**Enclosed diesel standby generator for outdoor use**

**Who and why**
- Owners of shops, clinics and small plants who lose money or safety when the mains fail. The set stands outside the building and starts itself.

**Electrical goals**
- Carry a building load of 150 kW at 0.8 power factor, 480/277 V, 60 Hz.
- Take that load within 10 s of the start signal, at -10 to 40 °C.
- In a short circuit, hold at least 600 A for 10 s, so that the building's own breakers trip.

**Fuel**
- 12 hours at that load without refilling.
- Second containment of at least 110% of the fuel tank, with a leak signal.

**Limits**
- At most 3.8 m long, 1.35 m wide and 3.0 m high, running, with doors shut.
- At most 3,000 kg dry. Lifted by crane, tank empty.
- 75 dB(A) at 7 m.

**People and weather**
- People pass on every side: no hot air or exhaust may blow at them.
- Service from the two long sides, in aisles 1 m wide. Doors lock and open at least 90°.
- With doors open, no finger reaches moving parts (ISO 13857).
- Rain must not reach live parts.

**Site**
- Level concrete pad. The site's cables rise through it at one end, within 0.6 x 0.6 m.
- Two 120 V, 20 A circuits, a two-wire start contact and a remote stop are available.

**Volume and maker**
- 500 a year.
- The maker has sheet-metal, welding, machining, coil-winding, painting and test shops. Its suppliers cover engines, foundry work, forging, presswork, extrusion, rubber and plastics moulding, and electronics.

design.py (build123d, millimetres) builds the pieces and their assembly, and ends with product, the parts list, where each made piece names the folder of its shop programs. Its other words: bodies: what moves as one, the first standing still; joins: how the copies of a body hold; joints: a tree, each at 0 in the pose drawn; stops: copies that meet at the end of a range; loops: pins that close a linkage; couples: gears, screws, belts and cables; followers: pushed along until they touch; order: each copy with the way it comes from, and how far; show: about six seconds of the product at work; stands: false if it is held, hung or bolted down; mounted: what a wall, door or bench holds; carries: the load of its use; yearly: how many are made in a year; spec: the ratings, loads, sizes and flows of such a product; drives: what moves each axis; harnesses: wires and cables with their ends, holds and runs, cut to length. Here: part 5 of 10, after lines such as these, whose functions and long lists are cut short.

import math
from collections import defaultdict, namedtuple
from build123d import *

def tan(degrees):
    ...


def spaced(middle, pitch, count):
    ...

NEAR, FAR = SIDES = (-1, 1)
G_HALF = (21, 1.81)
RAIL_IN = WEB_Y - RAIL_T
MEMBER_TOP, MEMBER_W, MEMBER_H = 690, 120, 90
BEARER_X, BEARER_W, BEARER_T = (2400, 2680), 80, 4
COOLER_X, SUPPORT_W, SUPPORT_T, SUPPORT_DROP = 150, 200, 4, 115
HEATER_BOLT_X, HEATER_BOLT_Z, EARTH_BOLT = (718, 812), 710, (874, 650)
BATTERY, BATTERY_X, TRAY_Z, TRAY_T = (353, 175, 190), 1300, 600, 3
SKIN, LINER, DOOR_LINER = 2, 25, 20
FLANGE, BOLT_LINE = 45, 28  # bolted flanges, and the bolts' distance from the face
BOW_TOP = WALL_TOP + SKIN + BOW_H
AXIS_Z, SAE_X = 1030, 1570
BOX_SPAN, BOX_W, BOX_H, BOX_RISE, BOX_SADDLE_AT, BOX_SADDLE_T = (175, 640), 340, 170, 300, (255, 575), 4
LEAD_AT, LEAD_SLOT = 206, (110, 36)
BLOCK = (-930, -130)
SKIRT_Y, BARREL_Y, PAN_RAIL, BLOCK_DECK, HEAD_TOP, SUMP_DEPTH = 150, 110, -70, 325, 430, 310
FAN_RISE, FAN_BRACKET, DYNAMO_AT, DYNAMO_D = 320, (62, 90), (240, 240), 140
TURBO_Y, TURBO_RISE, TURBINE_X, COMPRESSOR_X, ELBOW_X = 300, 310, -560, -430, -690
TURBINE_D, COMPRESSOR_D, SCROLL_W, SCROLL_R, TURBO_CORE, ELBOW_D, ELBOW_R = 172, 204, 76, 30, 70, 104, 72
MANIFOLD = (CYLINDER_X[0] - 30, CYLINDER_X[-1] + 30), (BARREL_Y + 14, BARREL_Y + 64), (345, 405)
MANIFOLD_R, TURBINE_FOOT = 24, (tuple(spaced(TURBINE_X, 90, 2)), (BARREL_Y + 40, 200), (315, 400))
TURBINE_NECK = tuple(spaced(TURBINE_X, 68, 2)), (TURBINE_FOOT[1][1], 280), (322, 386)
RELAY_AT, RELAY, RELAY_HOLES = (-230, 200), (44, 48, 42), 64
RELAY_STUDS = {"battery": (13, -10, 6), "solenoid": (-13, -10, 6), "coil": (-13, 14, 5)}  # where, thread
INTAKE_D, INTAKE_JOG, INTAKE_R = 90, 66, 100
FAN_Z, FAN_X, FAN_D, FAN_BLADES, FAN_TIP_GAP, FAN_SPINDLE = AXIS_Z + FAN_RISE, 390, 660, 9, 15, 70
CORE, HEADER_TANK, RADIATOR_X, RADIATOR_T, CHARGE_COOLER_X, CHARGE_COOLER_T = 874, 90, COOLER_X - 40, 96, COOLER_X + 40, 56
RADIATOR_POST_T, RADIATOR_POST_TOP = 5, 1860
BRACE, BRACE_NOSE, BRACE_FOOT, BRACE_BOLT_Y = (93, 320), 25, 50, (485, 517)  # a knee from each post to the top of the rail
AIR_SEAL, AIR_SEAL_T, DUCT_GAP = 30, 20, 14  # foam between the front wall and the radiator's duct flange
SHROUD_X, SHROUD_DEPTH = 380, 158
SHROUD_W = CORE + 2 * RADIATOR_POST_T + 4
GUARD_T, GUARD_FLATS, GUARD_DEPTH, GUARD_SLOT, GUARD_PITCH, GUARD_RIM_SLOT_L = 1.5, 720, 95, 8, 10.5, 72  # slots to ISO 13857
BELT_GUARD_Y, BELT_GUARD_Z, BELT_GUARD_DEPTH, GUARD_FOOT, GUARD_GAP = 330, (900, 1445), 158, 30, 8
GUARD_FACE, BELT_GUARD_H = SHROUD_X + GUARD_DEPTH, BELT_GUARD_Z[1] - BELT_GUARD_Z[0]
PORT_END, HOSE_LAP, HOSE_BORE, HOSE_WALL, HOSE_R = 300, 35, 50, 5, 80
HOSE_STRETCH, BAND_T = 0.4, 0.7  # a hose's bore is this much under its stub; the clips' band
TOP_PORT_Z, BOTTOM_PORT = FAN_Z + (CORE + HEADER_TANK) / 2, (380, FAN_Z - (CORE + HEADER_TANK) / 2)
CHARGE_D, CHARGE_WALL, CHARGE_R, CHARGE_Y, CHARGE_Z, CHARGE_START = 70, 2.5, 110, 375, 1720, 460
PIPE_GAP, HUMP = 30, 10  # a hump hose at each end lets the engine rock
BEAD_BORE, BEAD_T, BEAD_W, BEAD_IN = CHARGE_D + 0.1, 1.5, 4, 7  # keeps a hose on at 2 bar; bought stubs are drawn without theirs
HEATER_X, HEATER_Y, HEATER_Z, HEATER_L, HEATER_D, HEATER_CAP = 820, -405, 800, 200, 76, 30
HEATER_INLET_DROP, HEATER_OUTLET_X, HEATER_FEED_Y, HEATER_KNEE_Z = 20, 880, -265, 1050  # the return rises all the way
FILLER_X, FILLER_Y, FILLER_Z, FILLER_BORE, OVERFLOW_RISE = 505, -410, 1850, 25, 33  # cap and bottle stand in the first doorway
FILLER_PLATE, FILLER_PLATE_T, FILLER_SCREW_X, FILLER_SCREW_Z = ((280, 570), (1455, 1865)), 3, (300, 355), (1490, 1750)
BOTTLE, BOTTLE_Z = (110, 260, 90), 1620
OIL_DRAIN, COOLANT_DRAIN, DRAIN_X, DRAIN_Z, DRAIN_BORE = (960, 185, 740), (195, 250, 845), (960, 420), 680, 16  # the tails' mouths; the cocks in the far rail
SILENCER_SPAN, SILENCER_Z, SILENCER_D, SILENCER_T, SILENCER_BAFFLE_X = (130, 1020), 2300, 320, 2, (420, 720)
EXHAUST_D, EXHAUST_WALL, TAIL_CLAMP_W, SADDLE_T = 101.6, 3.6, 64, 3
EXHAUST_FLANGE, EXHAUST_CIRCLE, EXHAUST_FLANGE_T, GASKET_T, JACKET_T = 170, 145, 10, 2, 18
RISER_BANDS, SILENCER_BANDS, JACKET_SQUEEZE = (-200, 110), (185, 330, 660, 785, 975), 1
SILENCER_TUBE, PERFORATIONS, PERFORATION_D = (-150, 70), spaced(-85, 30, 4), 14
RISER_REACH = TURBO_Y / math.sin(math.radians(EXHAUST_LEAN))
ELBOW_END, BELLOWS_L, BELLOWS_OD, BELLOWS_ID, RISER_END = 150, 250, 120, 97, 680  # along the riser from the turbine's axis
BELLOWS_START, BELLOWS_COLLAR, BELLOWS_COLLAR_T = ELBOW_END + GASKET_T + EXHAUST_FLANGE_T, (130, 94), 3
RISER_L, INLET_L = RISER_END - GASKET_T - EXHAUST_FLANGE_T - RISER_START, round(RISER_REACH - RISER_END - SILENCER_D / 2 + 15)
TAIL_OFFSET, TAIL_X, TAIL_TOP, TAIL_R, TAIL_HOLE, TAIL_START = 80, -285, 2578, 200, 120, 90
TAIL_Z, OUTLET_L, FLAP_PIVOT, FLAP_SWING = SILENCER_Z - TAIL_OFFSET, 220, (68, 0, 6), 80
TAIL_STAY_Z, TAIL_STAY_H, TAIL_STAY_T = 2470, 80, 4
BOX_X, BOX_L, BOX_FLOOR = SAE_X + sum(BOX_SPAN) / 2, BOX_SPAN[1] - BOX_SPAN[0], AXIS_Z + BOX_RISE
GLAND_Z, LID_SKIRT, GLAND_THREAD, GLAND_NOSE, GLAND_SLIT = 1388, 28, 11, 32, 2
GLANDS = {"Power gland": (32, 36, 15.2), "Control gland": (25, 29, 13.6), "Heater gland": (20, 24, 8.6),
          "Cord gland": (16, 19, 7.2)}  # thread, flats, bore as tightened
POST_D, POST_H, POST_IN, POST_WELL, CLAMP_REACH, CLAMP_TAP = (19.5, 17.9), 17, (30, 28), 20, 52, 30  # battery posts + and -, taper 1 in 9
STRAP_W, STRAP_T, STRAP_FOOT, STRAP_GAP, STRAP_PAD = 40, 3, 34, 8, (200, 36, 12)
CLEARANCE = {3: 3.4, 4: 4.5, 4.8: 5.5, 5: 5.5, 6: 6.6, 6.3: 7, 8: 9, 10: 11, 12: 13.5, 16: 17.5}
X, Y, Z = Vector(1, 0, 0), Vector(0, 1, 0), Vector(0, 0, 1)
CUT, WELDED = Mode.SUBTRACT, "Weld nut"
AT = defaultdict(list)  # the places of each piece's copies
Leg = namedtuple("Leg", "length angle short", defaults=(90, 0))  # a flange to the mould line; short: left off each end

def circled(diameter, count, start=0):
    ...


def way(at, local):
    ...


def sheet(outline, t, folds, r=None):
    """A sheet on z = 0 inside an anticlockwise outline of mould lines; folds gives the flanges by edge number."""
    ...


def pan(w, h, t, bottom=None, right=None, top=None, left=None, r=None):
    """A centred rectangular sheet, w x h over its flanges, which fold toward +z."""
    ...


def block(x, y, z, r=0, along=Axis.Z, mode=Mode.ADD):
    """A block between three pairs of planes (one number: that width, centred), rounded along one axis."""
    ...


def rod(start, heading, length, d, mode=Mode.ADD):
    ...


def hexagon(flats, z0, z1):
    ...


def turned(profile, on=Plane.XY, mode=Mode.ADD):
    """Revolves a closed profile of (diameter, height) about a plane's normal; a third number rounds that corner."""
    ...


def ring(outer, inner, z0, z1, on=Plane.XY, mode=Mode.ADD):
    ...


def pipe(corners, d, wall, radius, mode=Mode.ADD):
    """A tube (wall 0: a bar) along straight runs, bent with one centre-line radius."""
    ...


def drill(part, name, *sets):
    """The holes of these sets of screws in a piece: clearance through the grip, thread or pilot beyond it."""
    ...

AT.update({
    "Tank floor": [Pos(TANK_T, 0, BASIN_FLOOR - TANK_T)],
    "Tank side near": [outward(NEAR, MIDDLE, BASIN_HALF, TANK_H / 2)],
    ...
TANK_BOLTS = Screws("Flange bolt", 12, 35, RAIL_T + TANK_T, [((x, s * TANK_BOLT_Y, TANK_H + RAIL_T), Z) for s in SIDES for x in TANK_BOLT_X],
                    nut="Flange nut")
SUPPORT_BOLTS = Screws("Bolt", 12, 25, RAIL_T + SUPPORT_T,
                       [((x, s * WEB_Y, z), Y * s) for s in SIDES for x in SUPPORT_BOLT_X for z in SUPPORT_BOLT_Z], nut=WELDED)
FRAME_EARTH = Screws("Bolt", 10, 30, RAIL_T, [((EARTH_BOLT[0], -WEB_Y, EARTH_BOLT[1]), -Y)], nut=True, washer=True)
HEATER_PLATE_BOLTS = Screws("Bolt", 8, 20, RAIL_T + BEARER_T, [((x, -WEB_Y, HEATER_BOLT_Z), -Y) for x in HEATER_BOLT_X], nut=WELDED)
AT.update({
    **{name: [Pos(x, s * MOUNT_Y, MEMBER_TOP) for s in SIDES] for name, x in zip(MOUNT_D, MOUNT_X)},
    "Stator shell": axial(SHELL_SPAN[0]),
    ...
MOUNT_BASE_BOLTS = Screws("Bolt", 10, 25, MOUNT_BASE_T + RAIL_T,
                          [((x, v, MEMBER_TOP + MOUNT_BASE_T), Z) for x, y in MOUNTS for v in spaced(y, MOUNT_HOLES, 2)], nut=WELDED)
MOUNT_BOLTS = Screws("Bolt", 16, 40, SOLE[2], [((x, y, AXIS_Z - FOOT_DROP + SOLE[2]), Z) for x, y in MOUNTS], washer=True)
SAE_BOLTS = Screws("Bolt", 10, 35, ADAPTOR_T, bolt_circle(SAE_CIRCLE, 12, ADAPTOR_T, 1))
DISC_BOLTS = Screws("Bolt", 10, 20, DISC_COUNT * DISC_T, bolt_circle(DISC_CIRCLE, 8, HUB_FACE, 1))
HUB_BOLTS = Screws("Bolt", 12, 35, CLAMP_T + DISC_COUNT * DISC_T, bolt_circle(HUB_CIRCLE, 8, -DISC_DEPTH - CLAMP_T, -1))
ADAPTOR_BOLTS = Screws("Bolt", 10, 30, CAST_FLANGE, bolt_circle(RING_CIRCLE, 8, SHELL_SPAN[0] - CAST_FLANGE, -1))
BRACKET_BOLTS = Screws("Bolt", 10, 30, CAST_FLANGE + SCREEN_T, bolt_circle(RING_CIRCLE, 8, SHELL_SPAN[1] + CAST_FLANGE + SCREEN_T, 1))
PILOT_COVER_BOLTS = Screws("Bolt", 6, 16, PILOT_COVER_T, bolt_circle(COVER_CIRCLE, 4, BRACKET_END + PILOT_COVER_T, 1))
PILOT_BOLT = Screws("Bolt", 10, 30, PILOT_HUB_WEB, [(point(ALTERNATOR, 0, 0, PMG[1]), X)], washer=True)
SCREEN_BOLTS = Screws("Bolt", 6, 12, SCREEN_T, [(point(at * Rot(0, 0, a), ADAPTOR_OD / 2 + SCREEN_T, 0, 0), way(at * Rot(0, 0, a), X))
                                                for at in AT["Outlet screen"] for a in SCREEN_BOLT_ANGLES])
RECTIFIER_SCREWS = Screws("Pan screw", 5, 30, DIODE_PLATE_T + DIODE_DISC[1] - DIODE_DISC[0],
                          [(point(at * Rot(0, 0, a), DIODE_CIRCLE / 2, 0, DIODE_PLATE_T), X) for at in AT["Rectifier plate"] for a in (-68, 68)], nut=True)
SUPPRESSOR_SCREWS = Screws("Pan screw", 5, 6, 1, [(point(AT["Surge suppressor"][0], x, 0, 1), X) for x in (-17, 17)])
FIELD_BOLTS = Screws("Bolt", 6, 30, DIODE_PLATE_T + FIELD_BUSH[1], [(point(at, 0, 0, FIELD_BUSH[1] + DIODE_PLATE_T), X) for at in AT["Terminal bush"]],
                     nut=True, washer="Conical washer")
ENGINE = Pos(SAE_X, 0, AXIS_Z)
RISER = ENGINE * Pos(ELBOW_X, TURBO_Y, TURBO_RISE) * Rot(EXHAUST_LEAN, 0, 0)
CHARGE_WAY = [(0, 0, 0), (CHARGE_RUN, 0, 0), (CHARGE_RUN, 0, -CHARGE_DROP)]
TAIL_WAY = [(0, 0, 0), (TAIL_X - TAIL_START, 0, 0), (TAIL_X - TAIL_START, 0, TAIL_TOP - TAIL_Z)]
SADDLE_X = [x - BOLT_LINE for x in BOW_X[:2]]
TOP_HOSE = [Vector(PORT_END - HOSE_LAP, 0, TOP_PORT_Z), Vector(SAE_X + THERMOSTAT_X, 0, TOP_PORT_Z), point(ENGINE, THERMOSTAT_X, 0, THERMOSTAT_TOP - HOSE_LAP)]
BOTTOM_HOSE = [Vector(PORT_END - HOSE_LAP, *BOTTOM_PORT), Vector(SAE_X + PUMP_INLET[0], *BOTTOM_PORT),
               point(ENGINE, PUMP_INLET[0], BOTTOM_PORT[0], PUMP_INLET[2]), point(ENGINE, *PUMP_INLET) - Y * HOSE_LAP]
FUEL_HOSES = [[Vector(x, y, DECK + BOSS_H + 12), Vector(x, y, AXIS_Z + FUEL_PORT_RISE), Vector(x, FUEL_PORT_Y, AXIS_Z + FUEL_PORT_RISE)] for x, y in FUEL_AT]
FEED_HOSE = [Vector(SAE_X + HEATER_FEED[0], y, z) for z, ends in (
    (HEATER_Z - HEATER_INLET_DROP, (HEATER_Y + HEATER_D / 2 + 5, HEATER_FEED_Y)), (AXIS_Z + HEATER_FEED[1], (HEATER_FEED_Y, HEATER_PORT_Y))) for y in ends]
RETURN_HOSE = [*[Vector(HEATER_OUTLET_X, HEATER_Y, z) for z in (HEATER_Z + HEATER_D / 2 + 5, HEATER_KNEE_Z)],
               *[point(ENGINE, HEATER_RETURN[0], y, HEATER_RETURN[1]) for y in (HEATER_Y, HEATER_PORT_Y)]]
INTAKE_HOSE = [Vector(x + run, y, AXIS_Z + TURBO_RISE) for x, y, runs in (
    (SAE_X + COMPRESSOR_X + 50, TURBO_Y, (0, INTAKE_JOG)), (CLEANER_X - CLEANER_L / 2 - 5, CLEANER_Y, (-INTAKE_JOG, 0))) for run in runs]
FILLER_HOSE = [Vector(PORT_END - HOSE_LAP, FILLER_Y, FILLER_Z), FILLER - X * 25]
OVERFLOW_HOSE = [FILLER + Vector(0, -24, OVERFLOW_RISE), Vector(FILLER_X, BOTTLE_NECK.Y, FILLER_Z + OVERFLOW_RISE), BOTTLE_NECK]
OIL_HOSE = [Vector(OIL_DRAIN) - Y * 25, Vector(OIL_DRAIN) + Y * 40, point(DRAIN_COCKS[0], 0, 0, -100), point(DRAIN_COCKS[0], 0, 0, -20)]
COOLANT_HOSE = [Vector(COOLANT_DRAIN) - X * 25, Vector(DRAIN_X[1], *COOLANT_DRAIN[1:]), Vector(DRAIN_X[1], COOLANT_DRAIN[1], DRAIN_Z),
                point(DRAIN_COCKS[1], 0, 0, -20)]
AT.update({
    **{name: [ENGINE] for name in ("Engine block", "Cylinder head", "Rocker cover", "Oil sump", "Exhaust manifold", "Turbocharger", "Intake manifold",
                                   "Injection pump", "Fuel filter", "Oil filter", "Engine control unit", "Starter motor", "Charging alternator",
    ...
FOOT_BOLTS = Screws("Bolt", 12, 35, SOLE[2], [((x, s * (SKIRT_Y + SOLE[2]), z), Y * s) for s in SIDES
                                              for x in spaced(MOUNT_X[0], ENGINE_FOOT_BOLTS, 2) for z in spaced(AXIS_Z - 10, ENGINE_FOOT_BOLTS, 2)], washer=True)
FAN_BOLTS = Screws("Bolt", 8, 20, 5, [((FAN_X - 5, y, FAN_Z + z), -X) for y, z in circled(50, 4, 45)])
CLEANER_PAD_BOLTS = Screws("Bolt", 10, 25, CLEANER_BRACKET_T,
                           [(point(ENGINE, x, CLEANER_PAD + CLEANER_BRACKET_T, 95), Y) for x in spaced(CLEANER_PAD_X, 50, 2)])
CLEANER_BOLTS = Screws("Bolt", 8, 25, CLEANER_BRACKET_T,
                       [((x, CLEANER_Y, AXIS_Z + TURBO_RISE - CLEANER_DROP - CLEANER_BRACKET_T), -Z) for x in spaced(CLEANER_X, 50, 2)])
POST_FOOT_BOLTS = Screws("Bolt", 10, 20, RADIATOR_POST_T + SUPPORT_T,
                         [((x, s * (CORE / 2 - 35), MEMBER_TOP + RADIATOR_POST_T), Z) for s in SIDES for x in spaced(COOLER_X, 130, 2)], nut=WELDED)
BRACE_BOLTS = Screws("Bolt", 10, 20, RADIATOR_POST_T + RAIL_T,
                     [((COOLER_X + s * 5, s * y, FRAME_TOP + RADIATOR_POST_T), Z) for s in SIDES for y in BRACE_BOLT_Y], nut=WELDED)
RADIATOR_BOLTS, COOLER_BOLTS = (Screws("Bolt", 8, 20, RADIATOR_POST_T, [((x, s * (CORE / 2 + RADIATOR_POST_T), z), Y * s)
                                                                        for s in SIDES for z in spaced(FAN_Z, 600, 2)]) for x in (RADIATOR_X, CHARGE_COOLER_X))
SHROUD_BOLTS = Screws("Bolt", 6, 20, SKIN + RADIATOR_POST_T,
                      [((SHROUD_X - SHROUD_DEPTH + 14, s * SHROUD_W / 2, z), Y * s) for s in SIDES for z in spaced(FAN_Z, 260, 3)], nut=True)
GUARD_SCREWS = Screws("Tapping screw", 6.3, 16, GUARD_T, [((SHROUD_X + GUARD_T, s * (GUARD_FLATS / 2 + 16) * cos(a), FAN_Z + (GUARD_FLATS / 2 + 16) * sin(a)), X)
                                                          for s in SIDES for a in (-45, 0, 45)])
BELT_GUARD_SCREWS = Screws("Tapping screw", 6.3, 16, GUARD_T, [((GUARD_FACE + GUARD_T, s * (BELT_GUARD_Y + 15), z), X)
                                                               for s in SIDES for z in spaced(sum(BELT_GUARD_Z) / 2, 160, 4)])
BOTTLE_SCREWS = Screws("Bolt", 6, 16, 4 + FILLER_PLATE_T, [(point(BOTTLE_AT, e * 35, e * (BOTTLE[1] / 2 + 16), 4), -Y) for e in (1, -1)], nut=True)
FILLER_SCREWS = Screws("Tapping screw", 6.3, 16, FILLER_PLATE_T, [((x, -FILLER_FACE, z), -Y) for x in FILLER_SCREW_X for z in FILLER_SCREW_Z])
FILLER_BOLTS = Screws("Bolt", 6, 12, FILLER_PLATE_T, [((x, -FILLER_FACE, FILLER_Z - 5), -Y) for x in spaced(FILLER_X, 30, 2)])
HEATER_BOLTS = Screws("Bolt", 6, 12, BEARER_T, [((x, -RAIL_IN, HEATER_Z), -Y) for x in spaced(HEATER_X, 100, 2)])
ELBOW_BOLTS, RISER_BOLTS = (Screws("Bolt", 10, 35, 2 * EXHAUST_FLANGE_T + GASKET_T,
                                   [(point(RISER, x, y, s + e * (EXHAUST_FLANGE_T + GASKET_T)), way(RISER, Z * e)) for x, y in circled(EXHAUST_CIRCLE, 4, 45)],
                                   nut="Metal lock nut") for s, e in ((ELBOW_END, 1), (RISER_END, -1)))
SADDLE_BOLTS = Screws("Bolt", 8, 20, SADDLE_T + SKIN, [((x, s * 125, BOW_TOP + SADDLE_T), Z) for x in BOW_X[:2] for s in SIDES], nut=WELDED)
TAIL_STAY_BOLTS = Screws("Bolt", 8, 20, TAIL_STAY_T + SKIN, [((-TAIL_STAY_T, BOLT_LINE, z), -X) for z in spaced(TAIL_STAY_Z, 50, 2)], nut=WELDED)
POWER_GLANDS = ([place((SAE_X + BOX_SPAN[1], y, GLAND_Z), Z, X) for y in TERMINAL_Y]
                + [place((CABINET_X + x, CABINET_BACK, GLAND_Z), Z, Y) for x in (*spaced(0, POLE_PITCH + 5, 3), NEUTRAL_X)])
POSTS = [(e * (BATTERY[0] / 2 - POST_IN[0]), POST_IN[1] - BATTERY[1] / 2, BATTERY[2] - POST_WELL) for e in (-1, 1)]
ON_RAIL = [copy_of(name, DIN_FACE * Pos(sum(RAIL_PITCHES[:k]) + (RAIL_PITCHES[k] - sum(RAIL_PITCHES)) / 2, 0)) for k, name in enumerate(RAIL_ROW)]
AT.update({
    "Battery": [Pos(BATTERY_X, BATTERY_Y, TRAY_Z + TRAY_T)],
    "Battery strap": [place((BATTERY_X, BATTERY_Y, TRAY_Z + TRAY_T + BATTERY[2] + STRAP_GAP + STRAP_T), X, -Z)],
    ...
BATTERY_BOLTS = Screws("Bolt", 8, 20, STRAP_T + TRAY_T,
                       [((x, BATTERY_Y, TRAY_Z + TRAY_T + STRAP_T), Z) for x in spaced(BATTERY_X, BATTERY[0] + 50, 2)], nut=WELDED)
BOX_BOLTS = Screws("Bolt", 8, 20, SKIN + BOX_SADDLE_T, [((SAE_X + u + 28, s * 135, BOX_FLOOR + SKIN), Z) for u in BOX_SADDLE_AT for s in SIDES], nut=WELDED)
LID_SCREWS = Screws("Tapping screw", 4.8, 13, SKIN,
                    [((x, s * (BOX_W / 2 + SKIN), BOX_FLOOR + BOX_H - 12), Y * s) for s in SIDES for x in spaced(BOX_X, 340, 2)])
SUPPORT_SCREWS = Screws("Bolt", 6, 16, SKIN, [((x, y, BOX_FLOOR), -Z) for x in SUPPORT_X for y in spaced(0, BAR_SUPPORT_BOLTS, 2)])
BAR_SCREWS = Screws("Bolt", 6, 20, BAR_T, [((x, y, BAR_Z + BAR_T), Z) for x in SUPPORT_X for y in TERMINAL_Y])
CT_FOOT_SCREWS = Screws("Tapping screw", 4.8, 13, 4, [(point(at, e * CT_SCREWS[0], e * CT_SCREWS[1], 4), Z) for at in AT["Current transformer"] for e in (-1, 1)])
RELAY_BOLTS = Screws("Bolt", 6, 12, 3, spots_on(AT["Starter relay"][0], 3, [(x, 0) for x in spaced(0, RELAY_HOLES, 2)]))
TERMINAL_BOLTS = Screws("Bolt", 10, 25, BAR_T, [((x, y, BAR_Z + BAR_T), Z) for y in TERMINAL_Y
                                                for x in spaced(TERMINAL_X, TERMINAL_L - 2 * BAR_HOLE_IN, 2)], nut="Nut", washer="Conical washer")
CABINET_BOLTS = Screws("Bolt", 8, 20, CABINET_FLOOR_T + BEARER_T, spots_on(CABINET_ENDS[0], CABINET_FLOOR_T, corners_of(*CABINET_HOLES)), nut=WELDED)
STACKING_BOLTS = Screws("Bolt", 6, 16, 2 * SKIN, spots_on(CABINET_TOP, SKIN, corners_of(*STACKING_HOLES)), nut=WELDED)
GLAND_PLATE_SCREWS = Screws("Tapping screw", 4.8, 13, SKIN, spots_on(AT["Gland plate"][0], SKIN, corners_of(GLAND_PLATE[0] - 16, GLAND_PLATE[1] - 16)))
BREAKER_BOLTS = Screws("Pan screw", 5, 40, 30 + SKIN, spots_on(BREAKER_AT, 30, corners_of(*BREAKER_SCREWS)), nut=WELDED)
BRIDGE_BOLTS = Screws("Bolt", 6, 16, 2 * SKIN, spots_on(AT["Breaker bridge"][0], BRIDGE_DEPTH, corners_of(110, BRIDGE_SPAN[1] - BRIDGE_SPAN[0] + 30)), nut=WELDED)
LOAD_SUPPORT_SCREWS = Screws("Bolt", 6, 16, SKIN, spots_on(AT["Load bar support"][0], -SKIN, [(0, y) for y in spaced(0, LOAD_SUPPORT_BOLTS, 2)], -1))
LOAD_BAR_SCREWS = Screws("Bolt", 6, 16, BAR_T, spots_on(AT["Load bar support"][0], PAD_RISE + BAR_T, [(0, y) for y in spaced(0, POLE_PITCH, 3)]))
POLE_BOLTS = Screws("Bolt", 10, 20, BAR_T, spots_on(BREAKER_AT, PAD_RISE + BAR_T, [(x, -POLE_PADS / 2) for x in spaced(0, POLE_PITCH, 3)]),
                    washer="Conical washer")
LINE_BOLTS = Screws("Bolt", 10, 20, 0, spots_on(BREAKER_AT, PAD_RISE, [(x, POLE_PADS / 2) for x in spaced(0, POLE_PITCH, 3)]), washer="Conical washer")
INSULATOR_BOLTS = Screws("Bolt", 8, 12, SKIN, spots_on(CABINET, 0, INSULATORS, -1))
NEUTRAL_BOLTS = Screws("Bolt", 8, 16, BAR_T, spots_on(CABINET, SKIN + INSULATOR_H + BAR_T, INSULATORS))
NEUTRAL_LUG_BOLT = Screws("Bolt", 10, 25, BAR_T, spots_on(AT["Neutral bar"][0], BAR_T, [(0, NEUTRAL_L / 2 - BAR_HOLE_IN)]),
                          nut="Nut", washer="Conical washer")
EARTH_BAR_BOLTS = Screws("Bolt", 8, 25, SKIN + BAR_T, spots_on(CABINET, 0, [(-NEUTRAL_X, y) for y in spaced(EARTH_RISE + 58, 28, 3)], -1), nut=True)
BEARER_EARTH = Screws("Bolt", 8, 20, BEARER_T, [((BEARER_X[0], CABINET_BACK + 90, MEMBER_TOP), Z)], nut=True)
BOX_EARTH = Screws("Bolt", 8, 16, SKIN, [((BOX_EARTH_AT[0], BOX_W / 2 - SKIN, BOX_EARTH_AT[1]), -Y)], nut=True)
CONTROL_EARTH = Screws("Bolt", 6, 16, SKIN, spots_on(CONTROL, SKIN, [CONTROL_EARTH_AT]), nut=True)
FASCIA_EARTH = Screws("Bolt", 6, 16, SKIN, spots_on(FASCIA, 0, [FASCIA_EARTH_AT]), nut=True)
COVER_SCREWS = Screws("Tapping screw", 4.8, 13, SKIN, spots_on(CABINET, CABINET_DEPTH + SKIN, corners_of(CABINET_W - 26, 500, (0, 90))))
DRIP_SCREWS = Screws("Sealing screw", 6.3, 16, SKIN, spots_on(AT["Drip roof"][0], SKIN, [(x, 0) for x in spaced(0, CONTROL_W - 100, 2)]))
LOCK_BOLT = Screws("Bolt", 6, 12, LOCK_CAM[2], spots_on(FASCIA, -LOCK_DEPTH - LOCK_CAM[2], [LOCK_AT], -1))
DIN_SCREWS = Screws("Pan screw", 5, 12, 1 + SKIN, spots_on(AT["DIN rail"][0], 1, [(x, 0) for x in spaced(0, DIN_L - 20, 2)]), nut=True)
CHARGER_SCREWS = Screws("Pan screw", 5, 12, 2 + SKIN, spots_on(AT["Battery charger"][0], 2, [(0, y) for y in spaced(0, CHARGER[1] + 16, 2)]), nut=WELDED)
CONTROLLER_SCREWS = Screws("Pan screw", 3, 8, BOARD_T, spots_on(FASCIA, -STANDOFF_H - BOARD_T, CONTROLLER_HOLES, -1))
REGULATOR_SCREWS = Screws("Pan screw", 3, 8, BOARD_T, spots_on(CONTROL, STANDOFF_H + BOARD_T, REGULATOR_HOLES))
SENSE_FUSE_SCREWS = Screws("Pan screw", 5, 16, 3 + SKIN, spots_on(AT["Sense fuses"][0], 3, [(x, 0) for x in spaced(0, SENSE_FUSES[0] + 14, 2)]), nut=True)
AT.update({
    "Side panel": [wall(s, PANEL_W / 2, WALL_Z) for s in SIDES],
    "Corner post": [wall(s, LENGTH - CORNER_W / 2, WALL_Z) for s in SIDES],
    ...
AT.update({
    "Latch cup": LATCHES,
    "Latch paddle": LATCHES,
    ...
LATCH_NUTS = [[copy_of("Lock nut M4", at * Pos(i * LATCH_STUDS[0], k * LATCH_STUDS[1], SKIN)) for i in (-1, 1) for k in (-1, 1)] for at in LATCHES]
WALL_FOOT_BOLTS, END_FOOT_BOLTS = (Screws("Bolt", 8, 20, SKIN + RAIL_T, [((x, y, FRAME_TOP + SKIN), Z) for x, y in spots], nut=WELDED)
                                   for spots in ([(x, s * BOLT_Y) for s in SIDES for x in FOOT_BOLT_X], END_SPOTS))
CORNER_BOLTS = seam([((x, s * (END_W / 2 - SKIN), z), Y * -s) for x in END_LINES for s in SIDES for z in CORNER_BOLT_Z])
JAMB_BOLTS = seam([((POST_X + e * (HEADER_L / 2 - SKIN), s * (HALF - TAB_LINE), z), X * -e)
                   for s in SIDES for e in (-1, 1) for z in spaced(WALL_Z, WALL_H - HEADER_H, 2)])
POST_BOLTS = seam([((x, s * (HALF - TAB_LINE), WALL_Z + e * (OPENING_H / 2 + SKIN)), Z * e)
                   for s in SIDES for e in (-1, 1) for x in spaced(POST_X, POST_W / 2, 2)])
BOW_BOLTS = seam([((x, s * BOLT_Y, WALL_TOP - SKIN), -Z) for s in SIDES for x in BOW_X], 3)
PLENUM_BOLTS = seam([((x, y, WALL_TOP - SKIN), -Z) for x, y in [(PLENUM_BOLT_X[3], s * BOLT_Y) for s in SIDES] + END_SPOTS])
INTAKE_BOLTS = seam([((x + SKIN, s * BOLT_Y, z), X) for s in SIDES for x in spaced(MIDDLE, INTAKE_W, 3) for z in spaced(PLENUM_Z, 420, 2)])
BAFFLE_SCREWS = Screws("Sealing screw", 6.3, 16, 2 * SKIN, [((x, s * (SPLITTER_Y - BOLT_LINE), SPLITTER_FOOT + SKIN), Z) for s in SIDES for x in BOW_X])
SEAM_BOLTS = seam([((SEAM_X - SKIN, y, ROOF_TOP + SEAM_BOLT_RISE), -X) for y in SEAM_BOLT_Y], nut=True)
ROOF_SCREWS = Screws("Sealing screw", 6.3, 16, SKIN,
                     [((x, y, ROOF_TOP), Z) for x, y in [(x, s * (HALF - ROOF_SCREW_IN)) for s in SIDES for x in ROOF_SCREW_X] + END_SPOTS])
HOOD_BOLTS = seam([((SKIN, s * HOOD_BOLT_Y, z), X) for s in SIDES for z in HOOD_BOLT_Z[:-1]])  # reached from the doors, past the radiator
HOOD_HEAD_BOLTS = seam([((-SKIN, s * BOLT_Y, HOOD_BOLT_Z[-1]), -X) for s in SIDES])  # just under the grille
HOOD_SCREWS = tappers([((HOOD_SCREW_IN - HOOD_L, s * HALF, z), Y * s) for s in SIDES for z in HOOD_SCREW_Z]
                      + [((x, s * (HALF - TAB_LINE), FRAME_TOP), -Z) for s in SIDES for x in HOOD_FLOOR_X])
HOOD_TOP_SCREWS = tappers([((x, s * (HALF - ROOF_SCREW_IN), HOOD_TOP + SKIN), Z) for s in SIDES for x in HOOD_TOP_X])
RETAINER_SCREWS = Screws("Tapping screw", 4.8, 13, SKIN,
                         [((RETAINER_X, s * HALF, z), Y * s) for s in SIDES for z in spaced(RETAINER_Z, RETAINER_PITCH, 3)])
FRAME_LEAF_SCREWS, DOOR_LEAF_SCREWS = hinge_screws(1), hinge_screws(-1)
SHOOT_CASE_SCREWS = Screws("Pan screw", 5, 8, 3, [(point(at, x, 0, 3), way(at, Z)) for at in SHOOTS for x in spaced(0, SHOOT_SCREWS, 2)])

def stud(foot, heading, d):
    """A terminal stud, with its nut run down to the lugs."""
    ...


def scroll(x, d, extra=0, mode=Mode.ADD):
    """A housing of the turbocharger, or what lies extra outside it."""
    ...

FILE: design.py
def make_radiator():
    half, back = RADIATOR_T / 2, PORT_END - RADIATOR_X
    with BuildPart() as p:
        block(CORE, CORE + 2 * HEADER_TANK, RADIATOR_T, 14, Axis.X)
        with Locations((0, 0, half), (0, 0, -half)), GridLocations(20, 0, 40, 1):
            Box(16, CORE - 2 * AIR_SEAL, 16, mode=CUT)  # the fins between the tubes
        with BuildSketch(Plane.XY.offset(-half)):
            Rectangle(CORE, CORE)
            Rectangle(CORE - 2 * AIR_SEAL, CORE - 2 * AIR_SEAL, mode=CUT)
        extrude(amount=half + DUCT_GAP + SKIN - RADIATOR_X)  # duct flange
        ring(DRAIN_BORE, DRAIN_BORE - 4, half, COOLANT_DRAIN[0] - RADIATOR_X, Plane((COOLANT_DRAIN[1], COOLANT_DRAIN[2] - FAN_Z, 0)))
        for y, z, d in ((0, TOP_PORT_Z, HOSE_BORE), (*BOTTOM_PORT, HOSE_BORE), (FILLER_Y, FILLER_Z, FILLER_BORE)):
            rod((y, z - FAN_Z, 0), Z, back, d)
            rod((y, z - FAN_Z, 0), Z, back, d - 5, CUT)
        drill(p, "Radiator", RADIATOR_BOLTS)
    return p.part


def make_charge_cooler():
    half, back = CHARGE_COOLER_T / 2, CHARGE_START - PIPE_GAP - CHARGE_COOLER_X
    with BuildPart() as p:
        block(CORE, CORE - 20, CHARGE_COOLER_T, 10, Axis.X)
        with Locations((0, 0, half), (0, 0, -half)), GridLocations(0, 32, 1, 25):
            Box(CORE - 220, 22, 12, mode=CUT)
        for s in SIDES:
            rod((s * CHARGE_Y, CHARGE_Z - FAN_Z, 0), Z, back, CHARGE_D)
            rod((s * CHARGE_Y, CHARGE_Z - FAN_Z, 0), Z, back, CHARGE_D - 6, CUT)
        drill(p, "Charge cooler", COOLER_BOLTS)
    return p.part


def make_radiator_post():
    with BuildPart() as p:
        pan(SUPPORT_W, RADIATOR_POST_TOP - MEMBER_TOP, RADIATOR_POST_T, bottom=65)
        drill(p, "Radiator post", POST_FOOT_BOLTS, RADIATOR_BOLTS, COOLER_BOLTS, SHROUD_BOLTS)
    return p.part


def make_radiator_brace():
    reach, rise = BRACE
    with BuildPart() as p:
        sheet([(0, 0), (reach, 0), (reach, 2 * BRACE_NOSE), (BRACE_NOSE, rise), (0, rise)], RADIATOR_POST_T, {0: BRACE_FOOT})
        drill(p, "Radiator brace", BRACE_BOLTS)
    return p.part


def strip(length, width, thickness):
    with BuildPart() as p:
        with BuildSketch():
            Rectangle(length, width)
        extrude(amount=thickness)
    return p.part


def make_radiator_seal():
    return strip(CORE - AIR_SEAL, AIR_SEAL, AIR_SEAL_T)


def make_fan_shroud():
    with BuildPart() as p:
        pan(SHROUD_W, CORE + 2 * SKIN, SKIN, *[Leg(SHROUD_DEPTH, 90, 4)] * 4)
        with BuildSketch():
            Circle(FAN_D / 2 + FAN_TIP_GAP)
            with Locations([(s * CHARGE_Y, CHARGE_Z - FAN_Z) for s in SIDES]):
                Circle(CHARGE_D / 2 + 3)
        extrude(amount=SKIN, mode=CUT)
        drill(p, "Fan shroud", SHROUD_BOLTS, GUARD_SCREWS, FILLER_SCREWS)
    return p.part


def make_radiator_fan():
    with BuildPart() as blade:
        for radius, chord, pitch in ((85, 62, 42), (200, 112, 30), (FAN_D / 2 - 5, 120, 22)):
            with BuildSketch(Plane.YZ.offset(radius)), Locations((0, -10)):
                Rectangle(chord, 4, rotation=pitch)
        loft()
    with BuildPart() as p:
        with PolarLocations(0, FAN_BLADES):
            add(blade.part)
        turned([(25.2, 0), (25.2, -5), (150, -5), (150, -38), (210, -38), (210, 18), (150, 18), (150, 0)])
        drill(p, "Radiator fan", FAN_BOLTS)
    return p.part


def make_fan_guard():
    """Half of an eight-sided basket; the slots stop a finger."""
    flat, corner = GUARD_FLATS / 2, GUARD_FLATS / 2 * tan(22.5)
    footed = [GUARD_DEPTH - GUARD_T, Leg(30, -90)]
    with BuildPart() as p:
        sheet([(0.5, -flat), (corner, -flat), (flat, -corner), (flat, corner), (corner, flat), (0.5, flat)], GUARD_T,
              {0: GUARD_DEPTH, 1: footed, 2: footed, 3: footed, 4: GUARD_DEPTH})
        drill(p, "Fan guard", GUARD_SCREWS, BELT_GUARD_SCREWS)
        rod((0, 0, 0), Z, GUARD_T, FAN_SPINDLE + 16, CUT)
        slots = [(x0, min(x1, flat + corner - 28 - abs(y)), y) for y in spaced(0, GUARD_PITCH, 65)
                 for x0, x1 in ((56 if abs(y) < 56 else 14, 170), (182, BELT_GUARD_Y))]
        add([Solid.make_box(x1 - x0, GUARD_SLOT, GUARD_T, Plane((x0, y - GUARD_SLOT / 2, 0))) for x0, x1, y in slots if x1 - x0 > 15], mode=CUT)
        rim = [Rot(0, 0, a) * Pos(flat, y, GUARD_DEPTH / 2) for a in spaced(0, 45, 5) for y in spaced(0, GUARD_PITCH, 26)]
        with Locations([at for at in rim if at.position.X > 20]):
            Box(3 * GUARD_T, GUARD_SLOT, GUARD_RIM_SLOT_L, mode=CUT)
    return p.part


def belt_guard(name, side):
    """Half of the cage round belt, pulleys and damper. It stands clear of the engine, and the fan draws through its slots."""
    back, top, reach, flank = BELT_GUARD_DEPTH / 2, BELT_GUARD_H / 2, BELT_GUARD_Y - 0.5, BELT_GUARD_Y - BARREL_Y - GUARD_GAP
    middle = Vector(GUARD_FACE + back, 0, sum(BELT_GUARD_Z) / 2) - ENGINE.position
    rows, dynamo = spaced(0, GUARD_PITCH, 48), DYNAMO_AT[1] - middle.Z
    with BuildPart() as p:
        sheet([(GUARD_T - back, -top), (back, -top), (back, top), (GUARD_T - back, top)], GUARD_T, {0: reach, 1: reach, 2: reach, 3: Leg(GUARD_FOOT, -90)})
        drill(p, name, BELT_GUARD_SCREWS)
        block((back - GUARD_T, back), (side * (PAN_RAIL - GUARD_GAP - middle.Z), side * top), (flank, reach), mode=CUT)
        block((BLOCK[0] - FAN_BRACKET[0] - GUARD_GAP - middle.X, back), (0, side * top), (BELT_GUARD_Y - FAN_BRACKET[1] / 2 - GUARD_GAP, reach), mode=CUT)
        with Locations([(0, y) for y in rows]):
            Box(BELT_GUARD_DEPTH - 40, GUARD_SLOT, 3 * GUARD_T, mode=CUT)
        with Locations([(0, 0, z) for z in spaced(flank / 2 + 25, GUARD_PITCH, 21)]):
            Box(BELT_GUARD_DEPTH - 40, BELT_GUARD_H, GUARD_SLOT, mode=CUT)
        with BuildSketch(Plane.YZ.offset(back)):
            with Locations([(y, flank / 2) for y in rows if side == NEAR or abs(y - dynamo) > DYNAMO_D / 2 + 3 * GUARD_GAP]):
                Rectangle(GUARD_SLOT, flank - 36)
            if side == FAR:
                with Locations((dynamo, flank)):
                    SlotCenterToCenter(2 * (flank - BELT_GUARD_Y + DYNAMO_AT[0]), DYNAMO_D + 2 * GUARD_GAP, rotation=90)
        extrude(amount=-GUARD_T, mode=CUT)
    return p.part


def make_belt_guard_near():
    return belt_guard("Belt guard near", NEAR)


def make_belt_guard_far():
    return belt_guard("Belt guard far", FAR)


def make_belt_guard_apron():
    """Shuts the cage's front below the fan guard."""
    with BuildPart() as p:
        with BuildSketch():
            with Locations((0, BELT_GUARD_Z[0] - FAN_Z)):
                RectangleRounded(2 * (BELT_GUARD_Y + GUARD_FOOT), BELT_GUARD_H / 2 + 8, 4, align=(Align.CENTER, Align.MIN))
            RegularPolygon(GUARD_FLATS / 2 + 1, 8, major_radius=False, rotation=22.5, mode=CUT)
        extrude(amount=GUARD_T)
        drill(p, "Belt guard apron", BELT_GUARD_SCREWS)
    return p.part


def make_charge_pipe():
    with BuildPart() as p:
        pipe(CHARGE_WAY, CHARGE_D, CHARGE_WALL, CHARGE_R)
    return p.part


def make_hose_bead():
    with BuildPart() as p:
        ring(BEAD_BORE + 2 * BEAD_T, BEAD_BORE, -BEAD_W / 2, BEAD_W / 2)
    return p.part


def make_charge_coupler():
    bore, outside, gap, end = CHARGE_D - HOSE_STRETCH, CHARGE_D + 2 * HOSE_WALL, PIPE_GAP / 2, PIPE_GAP / 2 + HOSE_LAP
    with BuildPart() as p:
        turned([(outside, -end), (outside, -gap, 3), (outside + 2 * HUMP, 0, 10), (outside, gap, 3), (outside, end),
                (bore, end), (bore, gap - 2, 6), (bore + 2 * HUMP - 2, 0, 5), (bore, 2 - gap, 6), (bore, -end)])
    return p.part


def hose(run, bore, wall, radius):
    with BuildPart() as p:
        pipe([corner - run[0] for corner in run], bore + 2 * wall, wall + HOSE_STRETCH / 2, radius)
    return p.part


def make_intake_hose():
    return hose(INTAKE_HOSE, INTAKE_D, HOSE_WALL, INTAKE_R)


def make_top_hose():
    return hose(TOP_HOSE, HOSE_BORE, HOSE_WALL, HOSE_R)


def make_bottom_hose():
    return hose(BOTTOM_HOSE, HOSE_BORE, HOSE_WALL, HOSE_R)


def make_fuel_hose():
    return hose(FUEL_HOSES[0], 10, 4, 70)


def make_heater_feed_hose():
    return hose(FEED_HOSE, 16, 4, 65)


def make_heater_return_hose():
    return hose(RETURN_HOSE, 16, 4, 100)


def make_filler_hose():
    return hose(FILLER_HOSE, FILLER_BORE, 4, HOSE_R)


def make_overflow_hose():
    return hose(OVERFLOW_HOSE, 10, 3, 35)


def make_oil_drain_hose():
    return hose(OIL_HOSE, DRAIN_BORE, 4, 75)


def make_coolant_drain_hose():
    return hose(COOLANT_HOSE, DRAIN_BORE, 4, 75)


def make_filler_bracket():
    with BuildPart() as p:
        with BuildSketch():
            RectangleRounded(*[end - start for start, end in FILLER_PLATE], 8, align=Align.MIN)
        extrude(amount=FILLER_PLATE_T)
        drill(p, "Filler bracket", FILLER_SCREWS, FILLER_BOLTS, BOTTLE_SCREWS)
    return p.part


def make_filler_neck():
    """Its seat is the highest point of the coolant."""
    with BuildPart() as p:
        turned([(0, -20), (44, -20), (44, 46), (62, 46), (62, 58, 3), (0, 58)])  # with the pressure cap
        block(46, (-SHROUD_W / 2 - FILLER_Y, -10), (-16, 6))
        ports = ((Vector(), -X, 55, FILLER_BORE), (Z * OVERFLOW_RISE, -Y, 46, 10))
        for start, heading, length, d in ports:
            rod(start, heading, length, d)
            rod(start, heading, length, 0.75 * d, CUT)
        rod((0, 0, -14), Z, 58, 32, CUT)
        drill(p, "Filler neck", FILLER_BOLTS)
    return p.part


def make_overflow_bottle():
    w, h, depth = BOTTLE
    neck = Plane((0, h / 2, depth / 2), z_dir=Y)
    with BuildPart() as p:
        block(w, h, (0, depth), 18, Axis.Y)
        block(w - 14, h + 56, (0, 4), 8)
        block(w - 6, h - 6, (4, depth - 3), 15, Axis.Y, CUT)
        turned([(0, 0), (40, 0), (40, 8), (48, 8), (48, 24), (10, 24), (10, 50), (0, 50)], neck)  # vented cap
        rod(neck.origin, -Y, h - 15, 10)  # dip tube
        rod(neck.offset(50).origin, -Y, h + 35, 7, CUT)
        drill(p, "Overflow bottle", BOTTLE_SCREWS)
    return p.part


def make_drain_cock():
    with BuildPart() as p:
        turned([(0, -45), (DRAIN_BORE, -45), (DRAIN_BORE, -16), (G_HALF[0], -16), (G_HALF[0], 0), (26, 0), (26, 34), (0, 34)])
        hexagon(30, 0, 8)
        hexagon(24, 34, 46)  # cap
        rod((0, 0, 21), Y, 22, 9)
        block(36, (22, 28), (17, 25), 2, Axis.Y)
        rod((0, 0, -45), Z, 58, DRAIN_BORE - 4, CUT)
    return p.part


def make_drain_cock_nut():
    return gland_nut(G_HALF[0], 24)


def clip(d, width=12):
    """A worm-drive or bolted band."""
    with BuildPart() as p:
        ring(d + 2 * BAND_T, d, -width / 2, width / 2)
        block((d / 2 + 0.4, d / 2 + 10), 16, width - 2, 3, Axis.Y)
        rod((d / 2 + 5.5, 8, 0), Y, 7, 7)
    return p.part


def spring_clip(d, width):
    """A spring band with two ears for the pliers."""
    with BuildPart() as p:
        with BuildSketch():
            Circle(d / 2 + BAND_T)
            with PolarLocations(d / 2, 2, -20, 80):
                Rectangle(7, BAND_T, align=(Align.MIN, Align.CENTER))
            Circle(d / 2, mode=Mode.SUBTRACT)
        extrude(amount=width / 2, both=True)
    return p.part


def make_intake_clip():
    return clip(INTAKE_D + 2 * HOSE_WALL)


def make_charge_clip():
    return clip(CHARGE_D + 2 * HOSE_WALL, 16)


def make_coolant_clip():
    return clip(HOSE_BORE + 2 * HOSE_WALL)


def make_fuel_clip():
    return spring_clip(18, 10)


def make_heater_clip():
    return spring_clip(24, 10)


def make_drain_clip():
    return spring_clip(DRAIN_BORE + 8, 10)


def make_filler_clip():
    return spring_clip(FILLER_BORE + 8, 12)


def make_overflow_clip():
    return spring_clip(16, 9)


def make_heater_plate():
    with BuildPart() as p:
        block((HEATER_BOLT_X[0] - HEATER_X - 16, 70), (HEATER_BOLT_Z - HEATER_Z - 14, 30), (0, BEARER_T), 6)
        drill(p, "Heater plate", HEATER_PLATE_BOLTS, HEATER_BOLTS)
    return p.part


def make_coolant_heater():
    with BuildPart() as p:
        rod((-HEATER_L / 2, 0, 0), X, HEATER_L, HEATER_D)
        fillet(p.edges().filter_by(GeomType.CIRCLE), 8)
        block(130, (BEARER_T - RAIL_IN - HEATER_Y, 0), 36)
        block((HEATER_L / 2, HEATER_L / 2 + HEATER_CAP), 50, 50, 8, Axis.X)  # thermostat and cord
        for port in (Plane((FEED_HOSE[0].X - HEATER_X, 0, -HEATER_INLET_DROP), z_dir=Y), Plane((HEATER_OUTLET_X - HEATER_X, 0, 0))):
            ring(16, 11, 20, HEATER_D / 2 + 30, port)  # cold in low at the side, warm out at the top
        drill(p, "Coolant heater", HEATER_BOLTS)
    return p.part


# ---- Exhaust

def exhaust_ring(thickness):
    with BuildPart() as p:
        ring(EXHAUST_FLANGE, EXHAUST_D - 2 * EXHAUST_WALL, 0, thickness)
        with Locations(circled(EXHAUST_CIRCLE, 4, 45)):
            Hole(CLEARANCE[10] / 2)
    return p.part


def make_exhaust_flange():
    return exhaust_ring(EXHAUST_FLANGE_T)


def make_exhaust_gasket():
    # 2.5 thick as bought, and drawn as tightened
    return exhaust_ring(GASKET_T)


def grown(spans, extra):
    return [(low - extra, high + extra) for low, high in spans]


def make_manifold_jacket():
    """Open toward the head, and laced between the ports."""
    snug, outside = -JACKET_SQUEEZE / 2, grown(MANIFOLD, JACKET_T)
    with BuildPart() as p:
        block(*outside, MANIFOLD_R + JACKET_T, Axis.X)
        block(*grown(TURBINE_FOOT, JACKET_T - 2), JACKET_T, Axis.Y)
        split(bisect_by=Plane.ZX.offset(MANIFOLD[1][0] + 2))
        block(*grown(MANIFOLD, snug), MANIFOLD_R + snug, Axis.X, CUT)
        block(MANIFOLD[0], (BARREL_Y, sum(MANIFOLD[1]) / 2), grown(MANIFOLD, -6)[2], mode=CUT)
        block(TURBINE_FOOT[0], (TURBINE_FOOT[1][0], TURBO_Y), TURBINE_FOOT[2], 10, Axis.Y, CUT)
        scroll(TURBINE_X, TURBINE_D, JACKET_T + 1, CUT)
        ring(EXHAUST_FLANGE + 2 * JACKET_T + 2, 0, ELBOW_END - 30, BELLOWS_START, Plane(ENGINE.inverse() * RISER), CUT)
    return p.part


def make_turbine_jacket():
    """Round the turbine and its elbow; the bearing housing stays bare."""
    riser = Plane(ENGINE.inverse() * RISER)
    elbow = [(TURBINE_X - 10, TURBO_Y, TURBO_RISE), riser.origin, riser.offset(ELBOW_END - 28).origin]
    with BuildPart() as p:
        for extra, mode in ((JACKET_T, Mode.ADD), (-JACKET_SQUEEZE / 2, CUT)):
            scroll(TURBINE_X, TURBINE_D, extra, mode)
            pipe(elbow, ELBOW_D + 2 * extra, 0, ELBOW_R, mode)
        rod(elbow[0], X, SCROLL_W, TURBO_CORE + 20, CUT)
        block(*grown(TURBINE_NECK, 1), 10, Axis.Y, CUT)
    return p.part


def make_bellows_jacket():
    """Laced to the flange and the riser, and clear of the folds between them."""
    low, joint, high = ELBOW_END - EXHAUST_FLANGE_T, BELLOWS_START + 10, RISER_END + 20 - RISER_L
    flange, folds, riser = EXHAUST_FLANGE - JACKET_SQUEEZE, BELLOWS_COLLAR[0] + 2, EXHAUST_D - JACKET_SQUEEZE
    with BuildPart() as p:
        turned([(flange, low), (EXHAUST_FLANGE + 2 * JACKET_T, low, 8), (EXHAUST_FLANGE + 2 * JACKET_T, joint + JACKET_T, 15),
                (folds + 2 * JACKET_T, joint + 2 * JACKET_T, 10), (folds + 2 * JACKET_T, high, 15), (riser, high), (riser, high - JACKET_T),
                (folds, high - JACKET_T), (folds, joint), (flange, joint)])
    return p.part


def make_riser_jacket():
    low, high, joint = 20 - RISER_L, INLET_L - 36, 30
    slim, wide = EXHAUST_D + 2 * JACKET_T, EXHAUST_FLANGE + 2 * JACKET_T
    with BuildPart() as p:
        turned([(EXHAUST_D - JACKET_SQUEEZE, low), (slim, low, 8), (slim, -joint - JACKET_T - 20, 10), (wide, -joint - JACKET_T, 15), (wide, joint + JACKET_T, 15),
                (slim, joint + JACKET_T + 20, 10), (slim, high, 8), (EXHAUST_D - JACKET_SQUEEZE, high)])
        Cylinder(EXHAUST_FLANGE / 2, 2 * joint, mode=CUT)
    return p.part

def silencer_jacket(start, end):
    inlet, outside = Plane(AT["Silencer jacket rear"][0].inverse() * RISER), SILENCER_D + 2 * JACKET_T
    with BuildPart() as p:
        turned([(SILENCER_D - JACKET_SQUEEZE, start), (outside, start, 10), (outside, end, 10), (SILENCER_D - JACKET_SQUEEZE, end)])
        rod(inlet.origin, inlet.z_dir, RISER_REACH, EXHAUST_D + 10, CUT)
    return p.part


def make_silencer_jacket_front():
    return silencer_jacket(SILENCER_SPAN[0], SADDLE_X[0])


def make_silencer_jacket_middle():
    return silencer_jacket(SADDLE_X[0] + SADDLE_T, SADDLE_X[1])


def make_silencer_jacket_rear():
    return silencer_jacket(SADDLE_X[1] + SADDLE_T, SILENCER_SPAN[1])


def make_riser_band():
    return clip(EXHAUST_D + 2 * JACKET_T)


def make_silencer_band():
    return clip(SILENCER_D + 2 * JACKET_T)


def make_exhaust_bellows():
    with BuildPart() as p:
        ring(BELLOWS_OD, BELLOWS_ID, 0, BELLOWS_L)
    return p.part


def make_bellows_collar():
    with BuildPart() as p:
        ring(*BELLOWS_COLLAR, 0, BELLOWS_COLLAR_T)
    return p.part


def exhaust_tube(length):
    with BuildPart() as p:
        ring(EXHAUST_D, EXHAUST_D - 2 * EXHAUST_WALL, 0, length)
    return p.part


def make_exhaust_riser():
    return exhaust_tube(RISER_L)


def make_silencer_inlet():
    return exhaust_tube(INLET_L)


def make_silencer_shell():
    inlet = Plane(AT["Silencer shell"][0].inverse() * RISER)
    with BuildPart() as p:
        ring(SILENCER_D, SILENCER_D - 2 * SILENCER_T, 0, SILENCER_SPAN[1] - SILENCER_SPAN[0])
        rod(inlet.origin, inlet.z_dir, RISER_REACH, EXHAUST_D + 0.3, CUT)
    return p.part


def make_silencer_end():
    with BuildPart() as p:
        rod((0, 0, 0), Z, SILENCER_T, SILENCER_D - 2 * SILENCER_T - 0.4)
    return p.part


def make_silencer_baffle():
    with BuildPart() as p:
        add(make_silencer_end())
        with Locations((0, -TAIL_OFFSET)):
            Hole(EXHAUST_D / 2 + 0.15)
    return p.part


def make_silencer_tube():
    with BuildPart() as p:
        ring(EXHAUST_D, EXHAUST_D - 2 * EXHAUST_WALL, *SILENCER_TUBE)
        for z in PERFORATIONS:
            for heading in (X, Y):
                rod(Z * z - heading * EXHAUST_D, heading, 2 * EXHAUST_D, PERFORATION_D, CUT)
    return p.part


def make_silencer_outlet():
    return exhaust_tube(OUTLET_L)


def make_tail_clamp():
    with BuildPart() as p:
        ring(EXHAUST_D + 2, EXHAUST_D, -TAIL_CLAMP_W / 2, TAIL_CLAMP_W / 2)
        block((EXHAUST_D / 2 + 0.4, EXHAUST_D / 2 + 24), 20, TAIL_CLAMP_W - 2, 3)
        for z in spaced(0, TAIL_CLAMP_W / 2, 2):
            rod((EXHAUST_D / 2 + 13, -17, z), Y, 34, 15)
    return p.part


def make_silencer_saddle():
    half, rise = SILENCER_D / 2 - 10, SILENCER_Z - BOW_TOP
    with BuildPart() as p:
        sheet([(-half, 0), (half, 0), (half, rise / 2), (-half, rise / 2)], SADDLE_T, {0: FLANGE})
        rod((0, rise, 0), Z, SADDLE_T, SILENCER_D, CUT)
        drill(p, "Silencer saddle", SADDLE_BOLTS)
    return p.part


def make_tail_pipe():
    with BuildPart() as p:
        pipe(TAIL_WAY, EXHAUST_D, EXHAUST_WALL, TAIL_R)
    return p.part


def make_tail_stay():
    """Carries the upright leg from the plenum's front, so that the band clamp only seals."""
    with BuildPart() as p:
        pan(FLANGE, TAIL_STAY_H, TAIL_STAY_T, right=-TAIL_X - EXHAUST_D / 2)
        drill(p, "Tail stay", TAIL_STAY_BOLTS)
    return p.part


def make_rain_cap_collar():
    x, _, z = FLAP_PIVOT
    with BuildPart() as p:
        ring(EXHAUST_D + 5, EXHAUST_D, -28, -3)
        for e in (-1, 1):
            block((EXHAUST_D / 2 + 1, x + 8), (e * 2.2, e * 5), (-24, -5))
            block((x - 8, x + 8), (e * 2.2, e * 5), (-5, z + 7))
        rod((x, -5, z), Y, 10, 5)
    return p.part


def make_rain_cap_flap():
    x, _, z = FLAP_PIVOT
    with BuildPart() as p:
        rod((0, 0, 0), Z, 1.5, EXHAUST_D + 10)
        block((-20, x + 36), 4, (1.5, z + 6))
        block((x + 18, x + 38), 4, (-4, z + 10))  # counterweight
        rod((x, -2, z), Y, 4, 5.2, CUT)
    return p.part


# ---- Battery and terminal box

def post_taper(d):
    return [(0, 0), (d, 0), (d - POST_H / 9, POST_H), (0, POST_H)]


def make_battery():
    length, width, height = BATTERY
    with BuildPart() as p:
        block(length, width, (0, height))
        fillet(p.edges(), 5)
        for e, d, post in zip((-1, 1), POST_D, POSTS):
            block((e * (length / 2 - 65), e * length / 2), (-width / 2, -25), (height - POST_WELL, height), mode=CUT)
            turned(post_taper(d), Plane(post))
    return p.part


def post_clamp(d):
    """A booted clamp with a stud for the starter cable and a smaller one for the controls."""
    with BuildPart() as p:
        turned([(0, 1), (34, 1), (34, POST_H + 6, 5), (0, POST_H + 6)])
        block(22, (0, 28), (2, POST_H - 1), 3)
        rod((-17, 21, 9), X, 34, 10)  # pinch bolt
        block(24, (-CLAMP_REACH - CLAMP_TAP - 11, 0), (POST_H - 8, POST_H), 4)
        stud((0, -CLAMP_REACH, POST_H), Z, 10)
        stud((0, -CLAMP_REACH - CLAMP_TAP, POST_H), Z, 6)
        turned(post_taper(d), mode=CUT)
    return p.part


def make_plus_clamp():
    return post_clamp(POST_D[0])


def make_minus_clamp():
    return post_clamp(POST_D[1])


def make_battery_strap():
    leg = [BATTERY[2] + STRAP_GAP, Leg(STRAP_FOOT, -90)]
    with BuildPart() as p:
        pan(BATTERY[0] + 2 * STRAP_T + 0.6, STRAP_W, STRAP_T, left=leg, right=leg)
        drill(p, "Battery strap", BATTERY_BOLTS)
    return p.part


def make_battery_pad():
    return strip(*STRAP_PAD)


def make_starter_relay():
    """Its coil returns through its foot and the block."""
    with BuildPart() as p:
        block(RELAY_HOLES + 16, 24, (0, 3), 6)
        block(*RELAY[:2], (0, RELAY[2]), 6)
        for x, y, d in RELAY_STUDS.values():
            stud((x, y, RELAY[2]), Z, d)
        drill(p, "Starter relay", RELAY_BOLTS)
    return p.part


def gland_holes(name):
    """Gland holes M32, M25, M20 and M16. A slit joins those of the single cores, so that no steel ring closes round one phase."""
    own = AT[name][0].inverse()
    for kind, (size, _, _) in GLANDS.items():
        for at in AT[kind]:
            rod((own * at).position, way(own * at, -Z), SKIN, size + 0.3, CUT)
    for row in (POWER_GLANDS[:4], POWER_GLANDS[4:]):
        span = (row[0].inverse() * row[-1]).position.Y
        add(own * row[0] * Solid.make_box(GLAND_SLIT, abs(span), SKIN, Plane((-GLAND_SLIT / 2, min(0, span), -SKIN))), mode=CUT)


def make_terminal_box():
    with BuildPart() as p:
        pan(BOX_L, BOX_W, SKIN, *[BOX_H] * 4)
        with BuildSketch(), Locations((SAE_X + LEAD_AT - BOX_X, 0)):
            SlotOverall(*LEAD_SLOT, rotation=90)
        extrude(amount=SKIN, mode=CUT)
        gland_holes("Terminal box")
        drill(p, "Terminal box", BOX_BOLTS, LID_SCREWS, SUPPORT_SCREWS, CT_FOOT_SCREWS, SENSE_FUSE_SCREWS, BOX_EARTH)
    return p.part
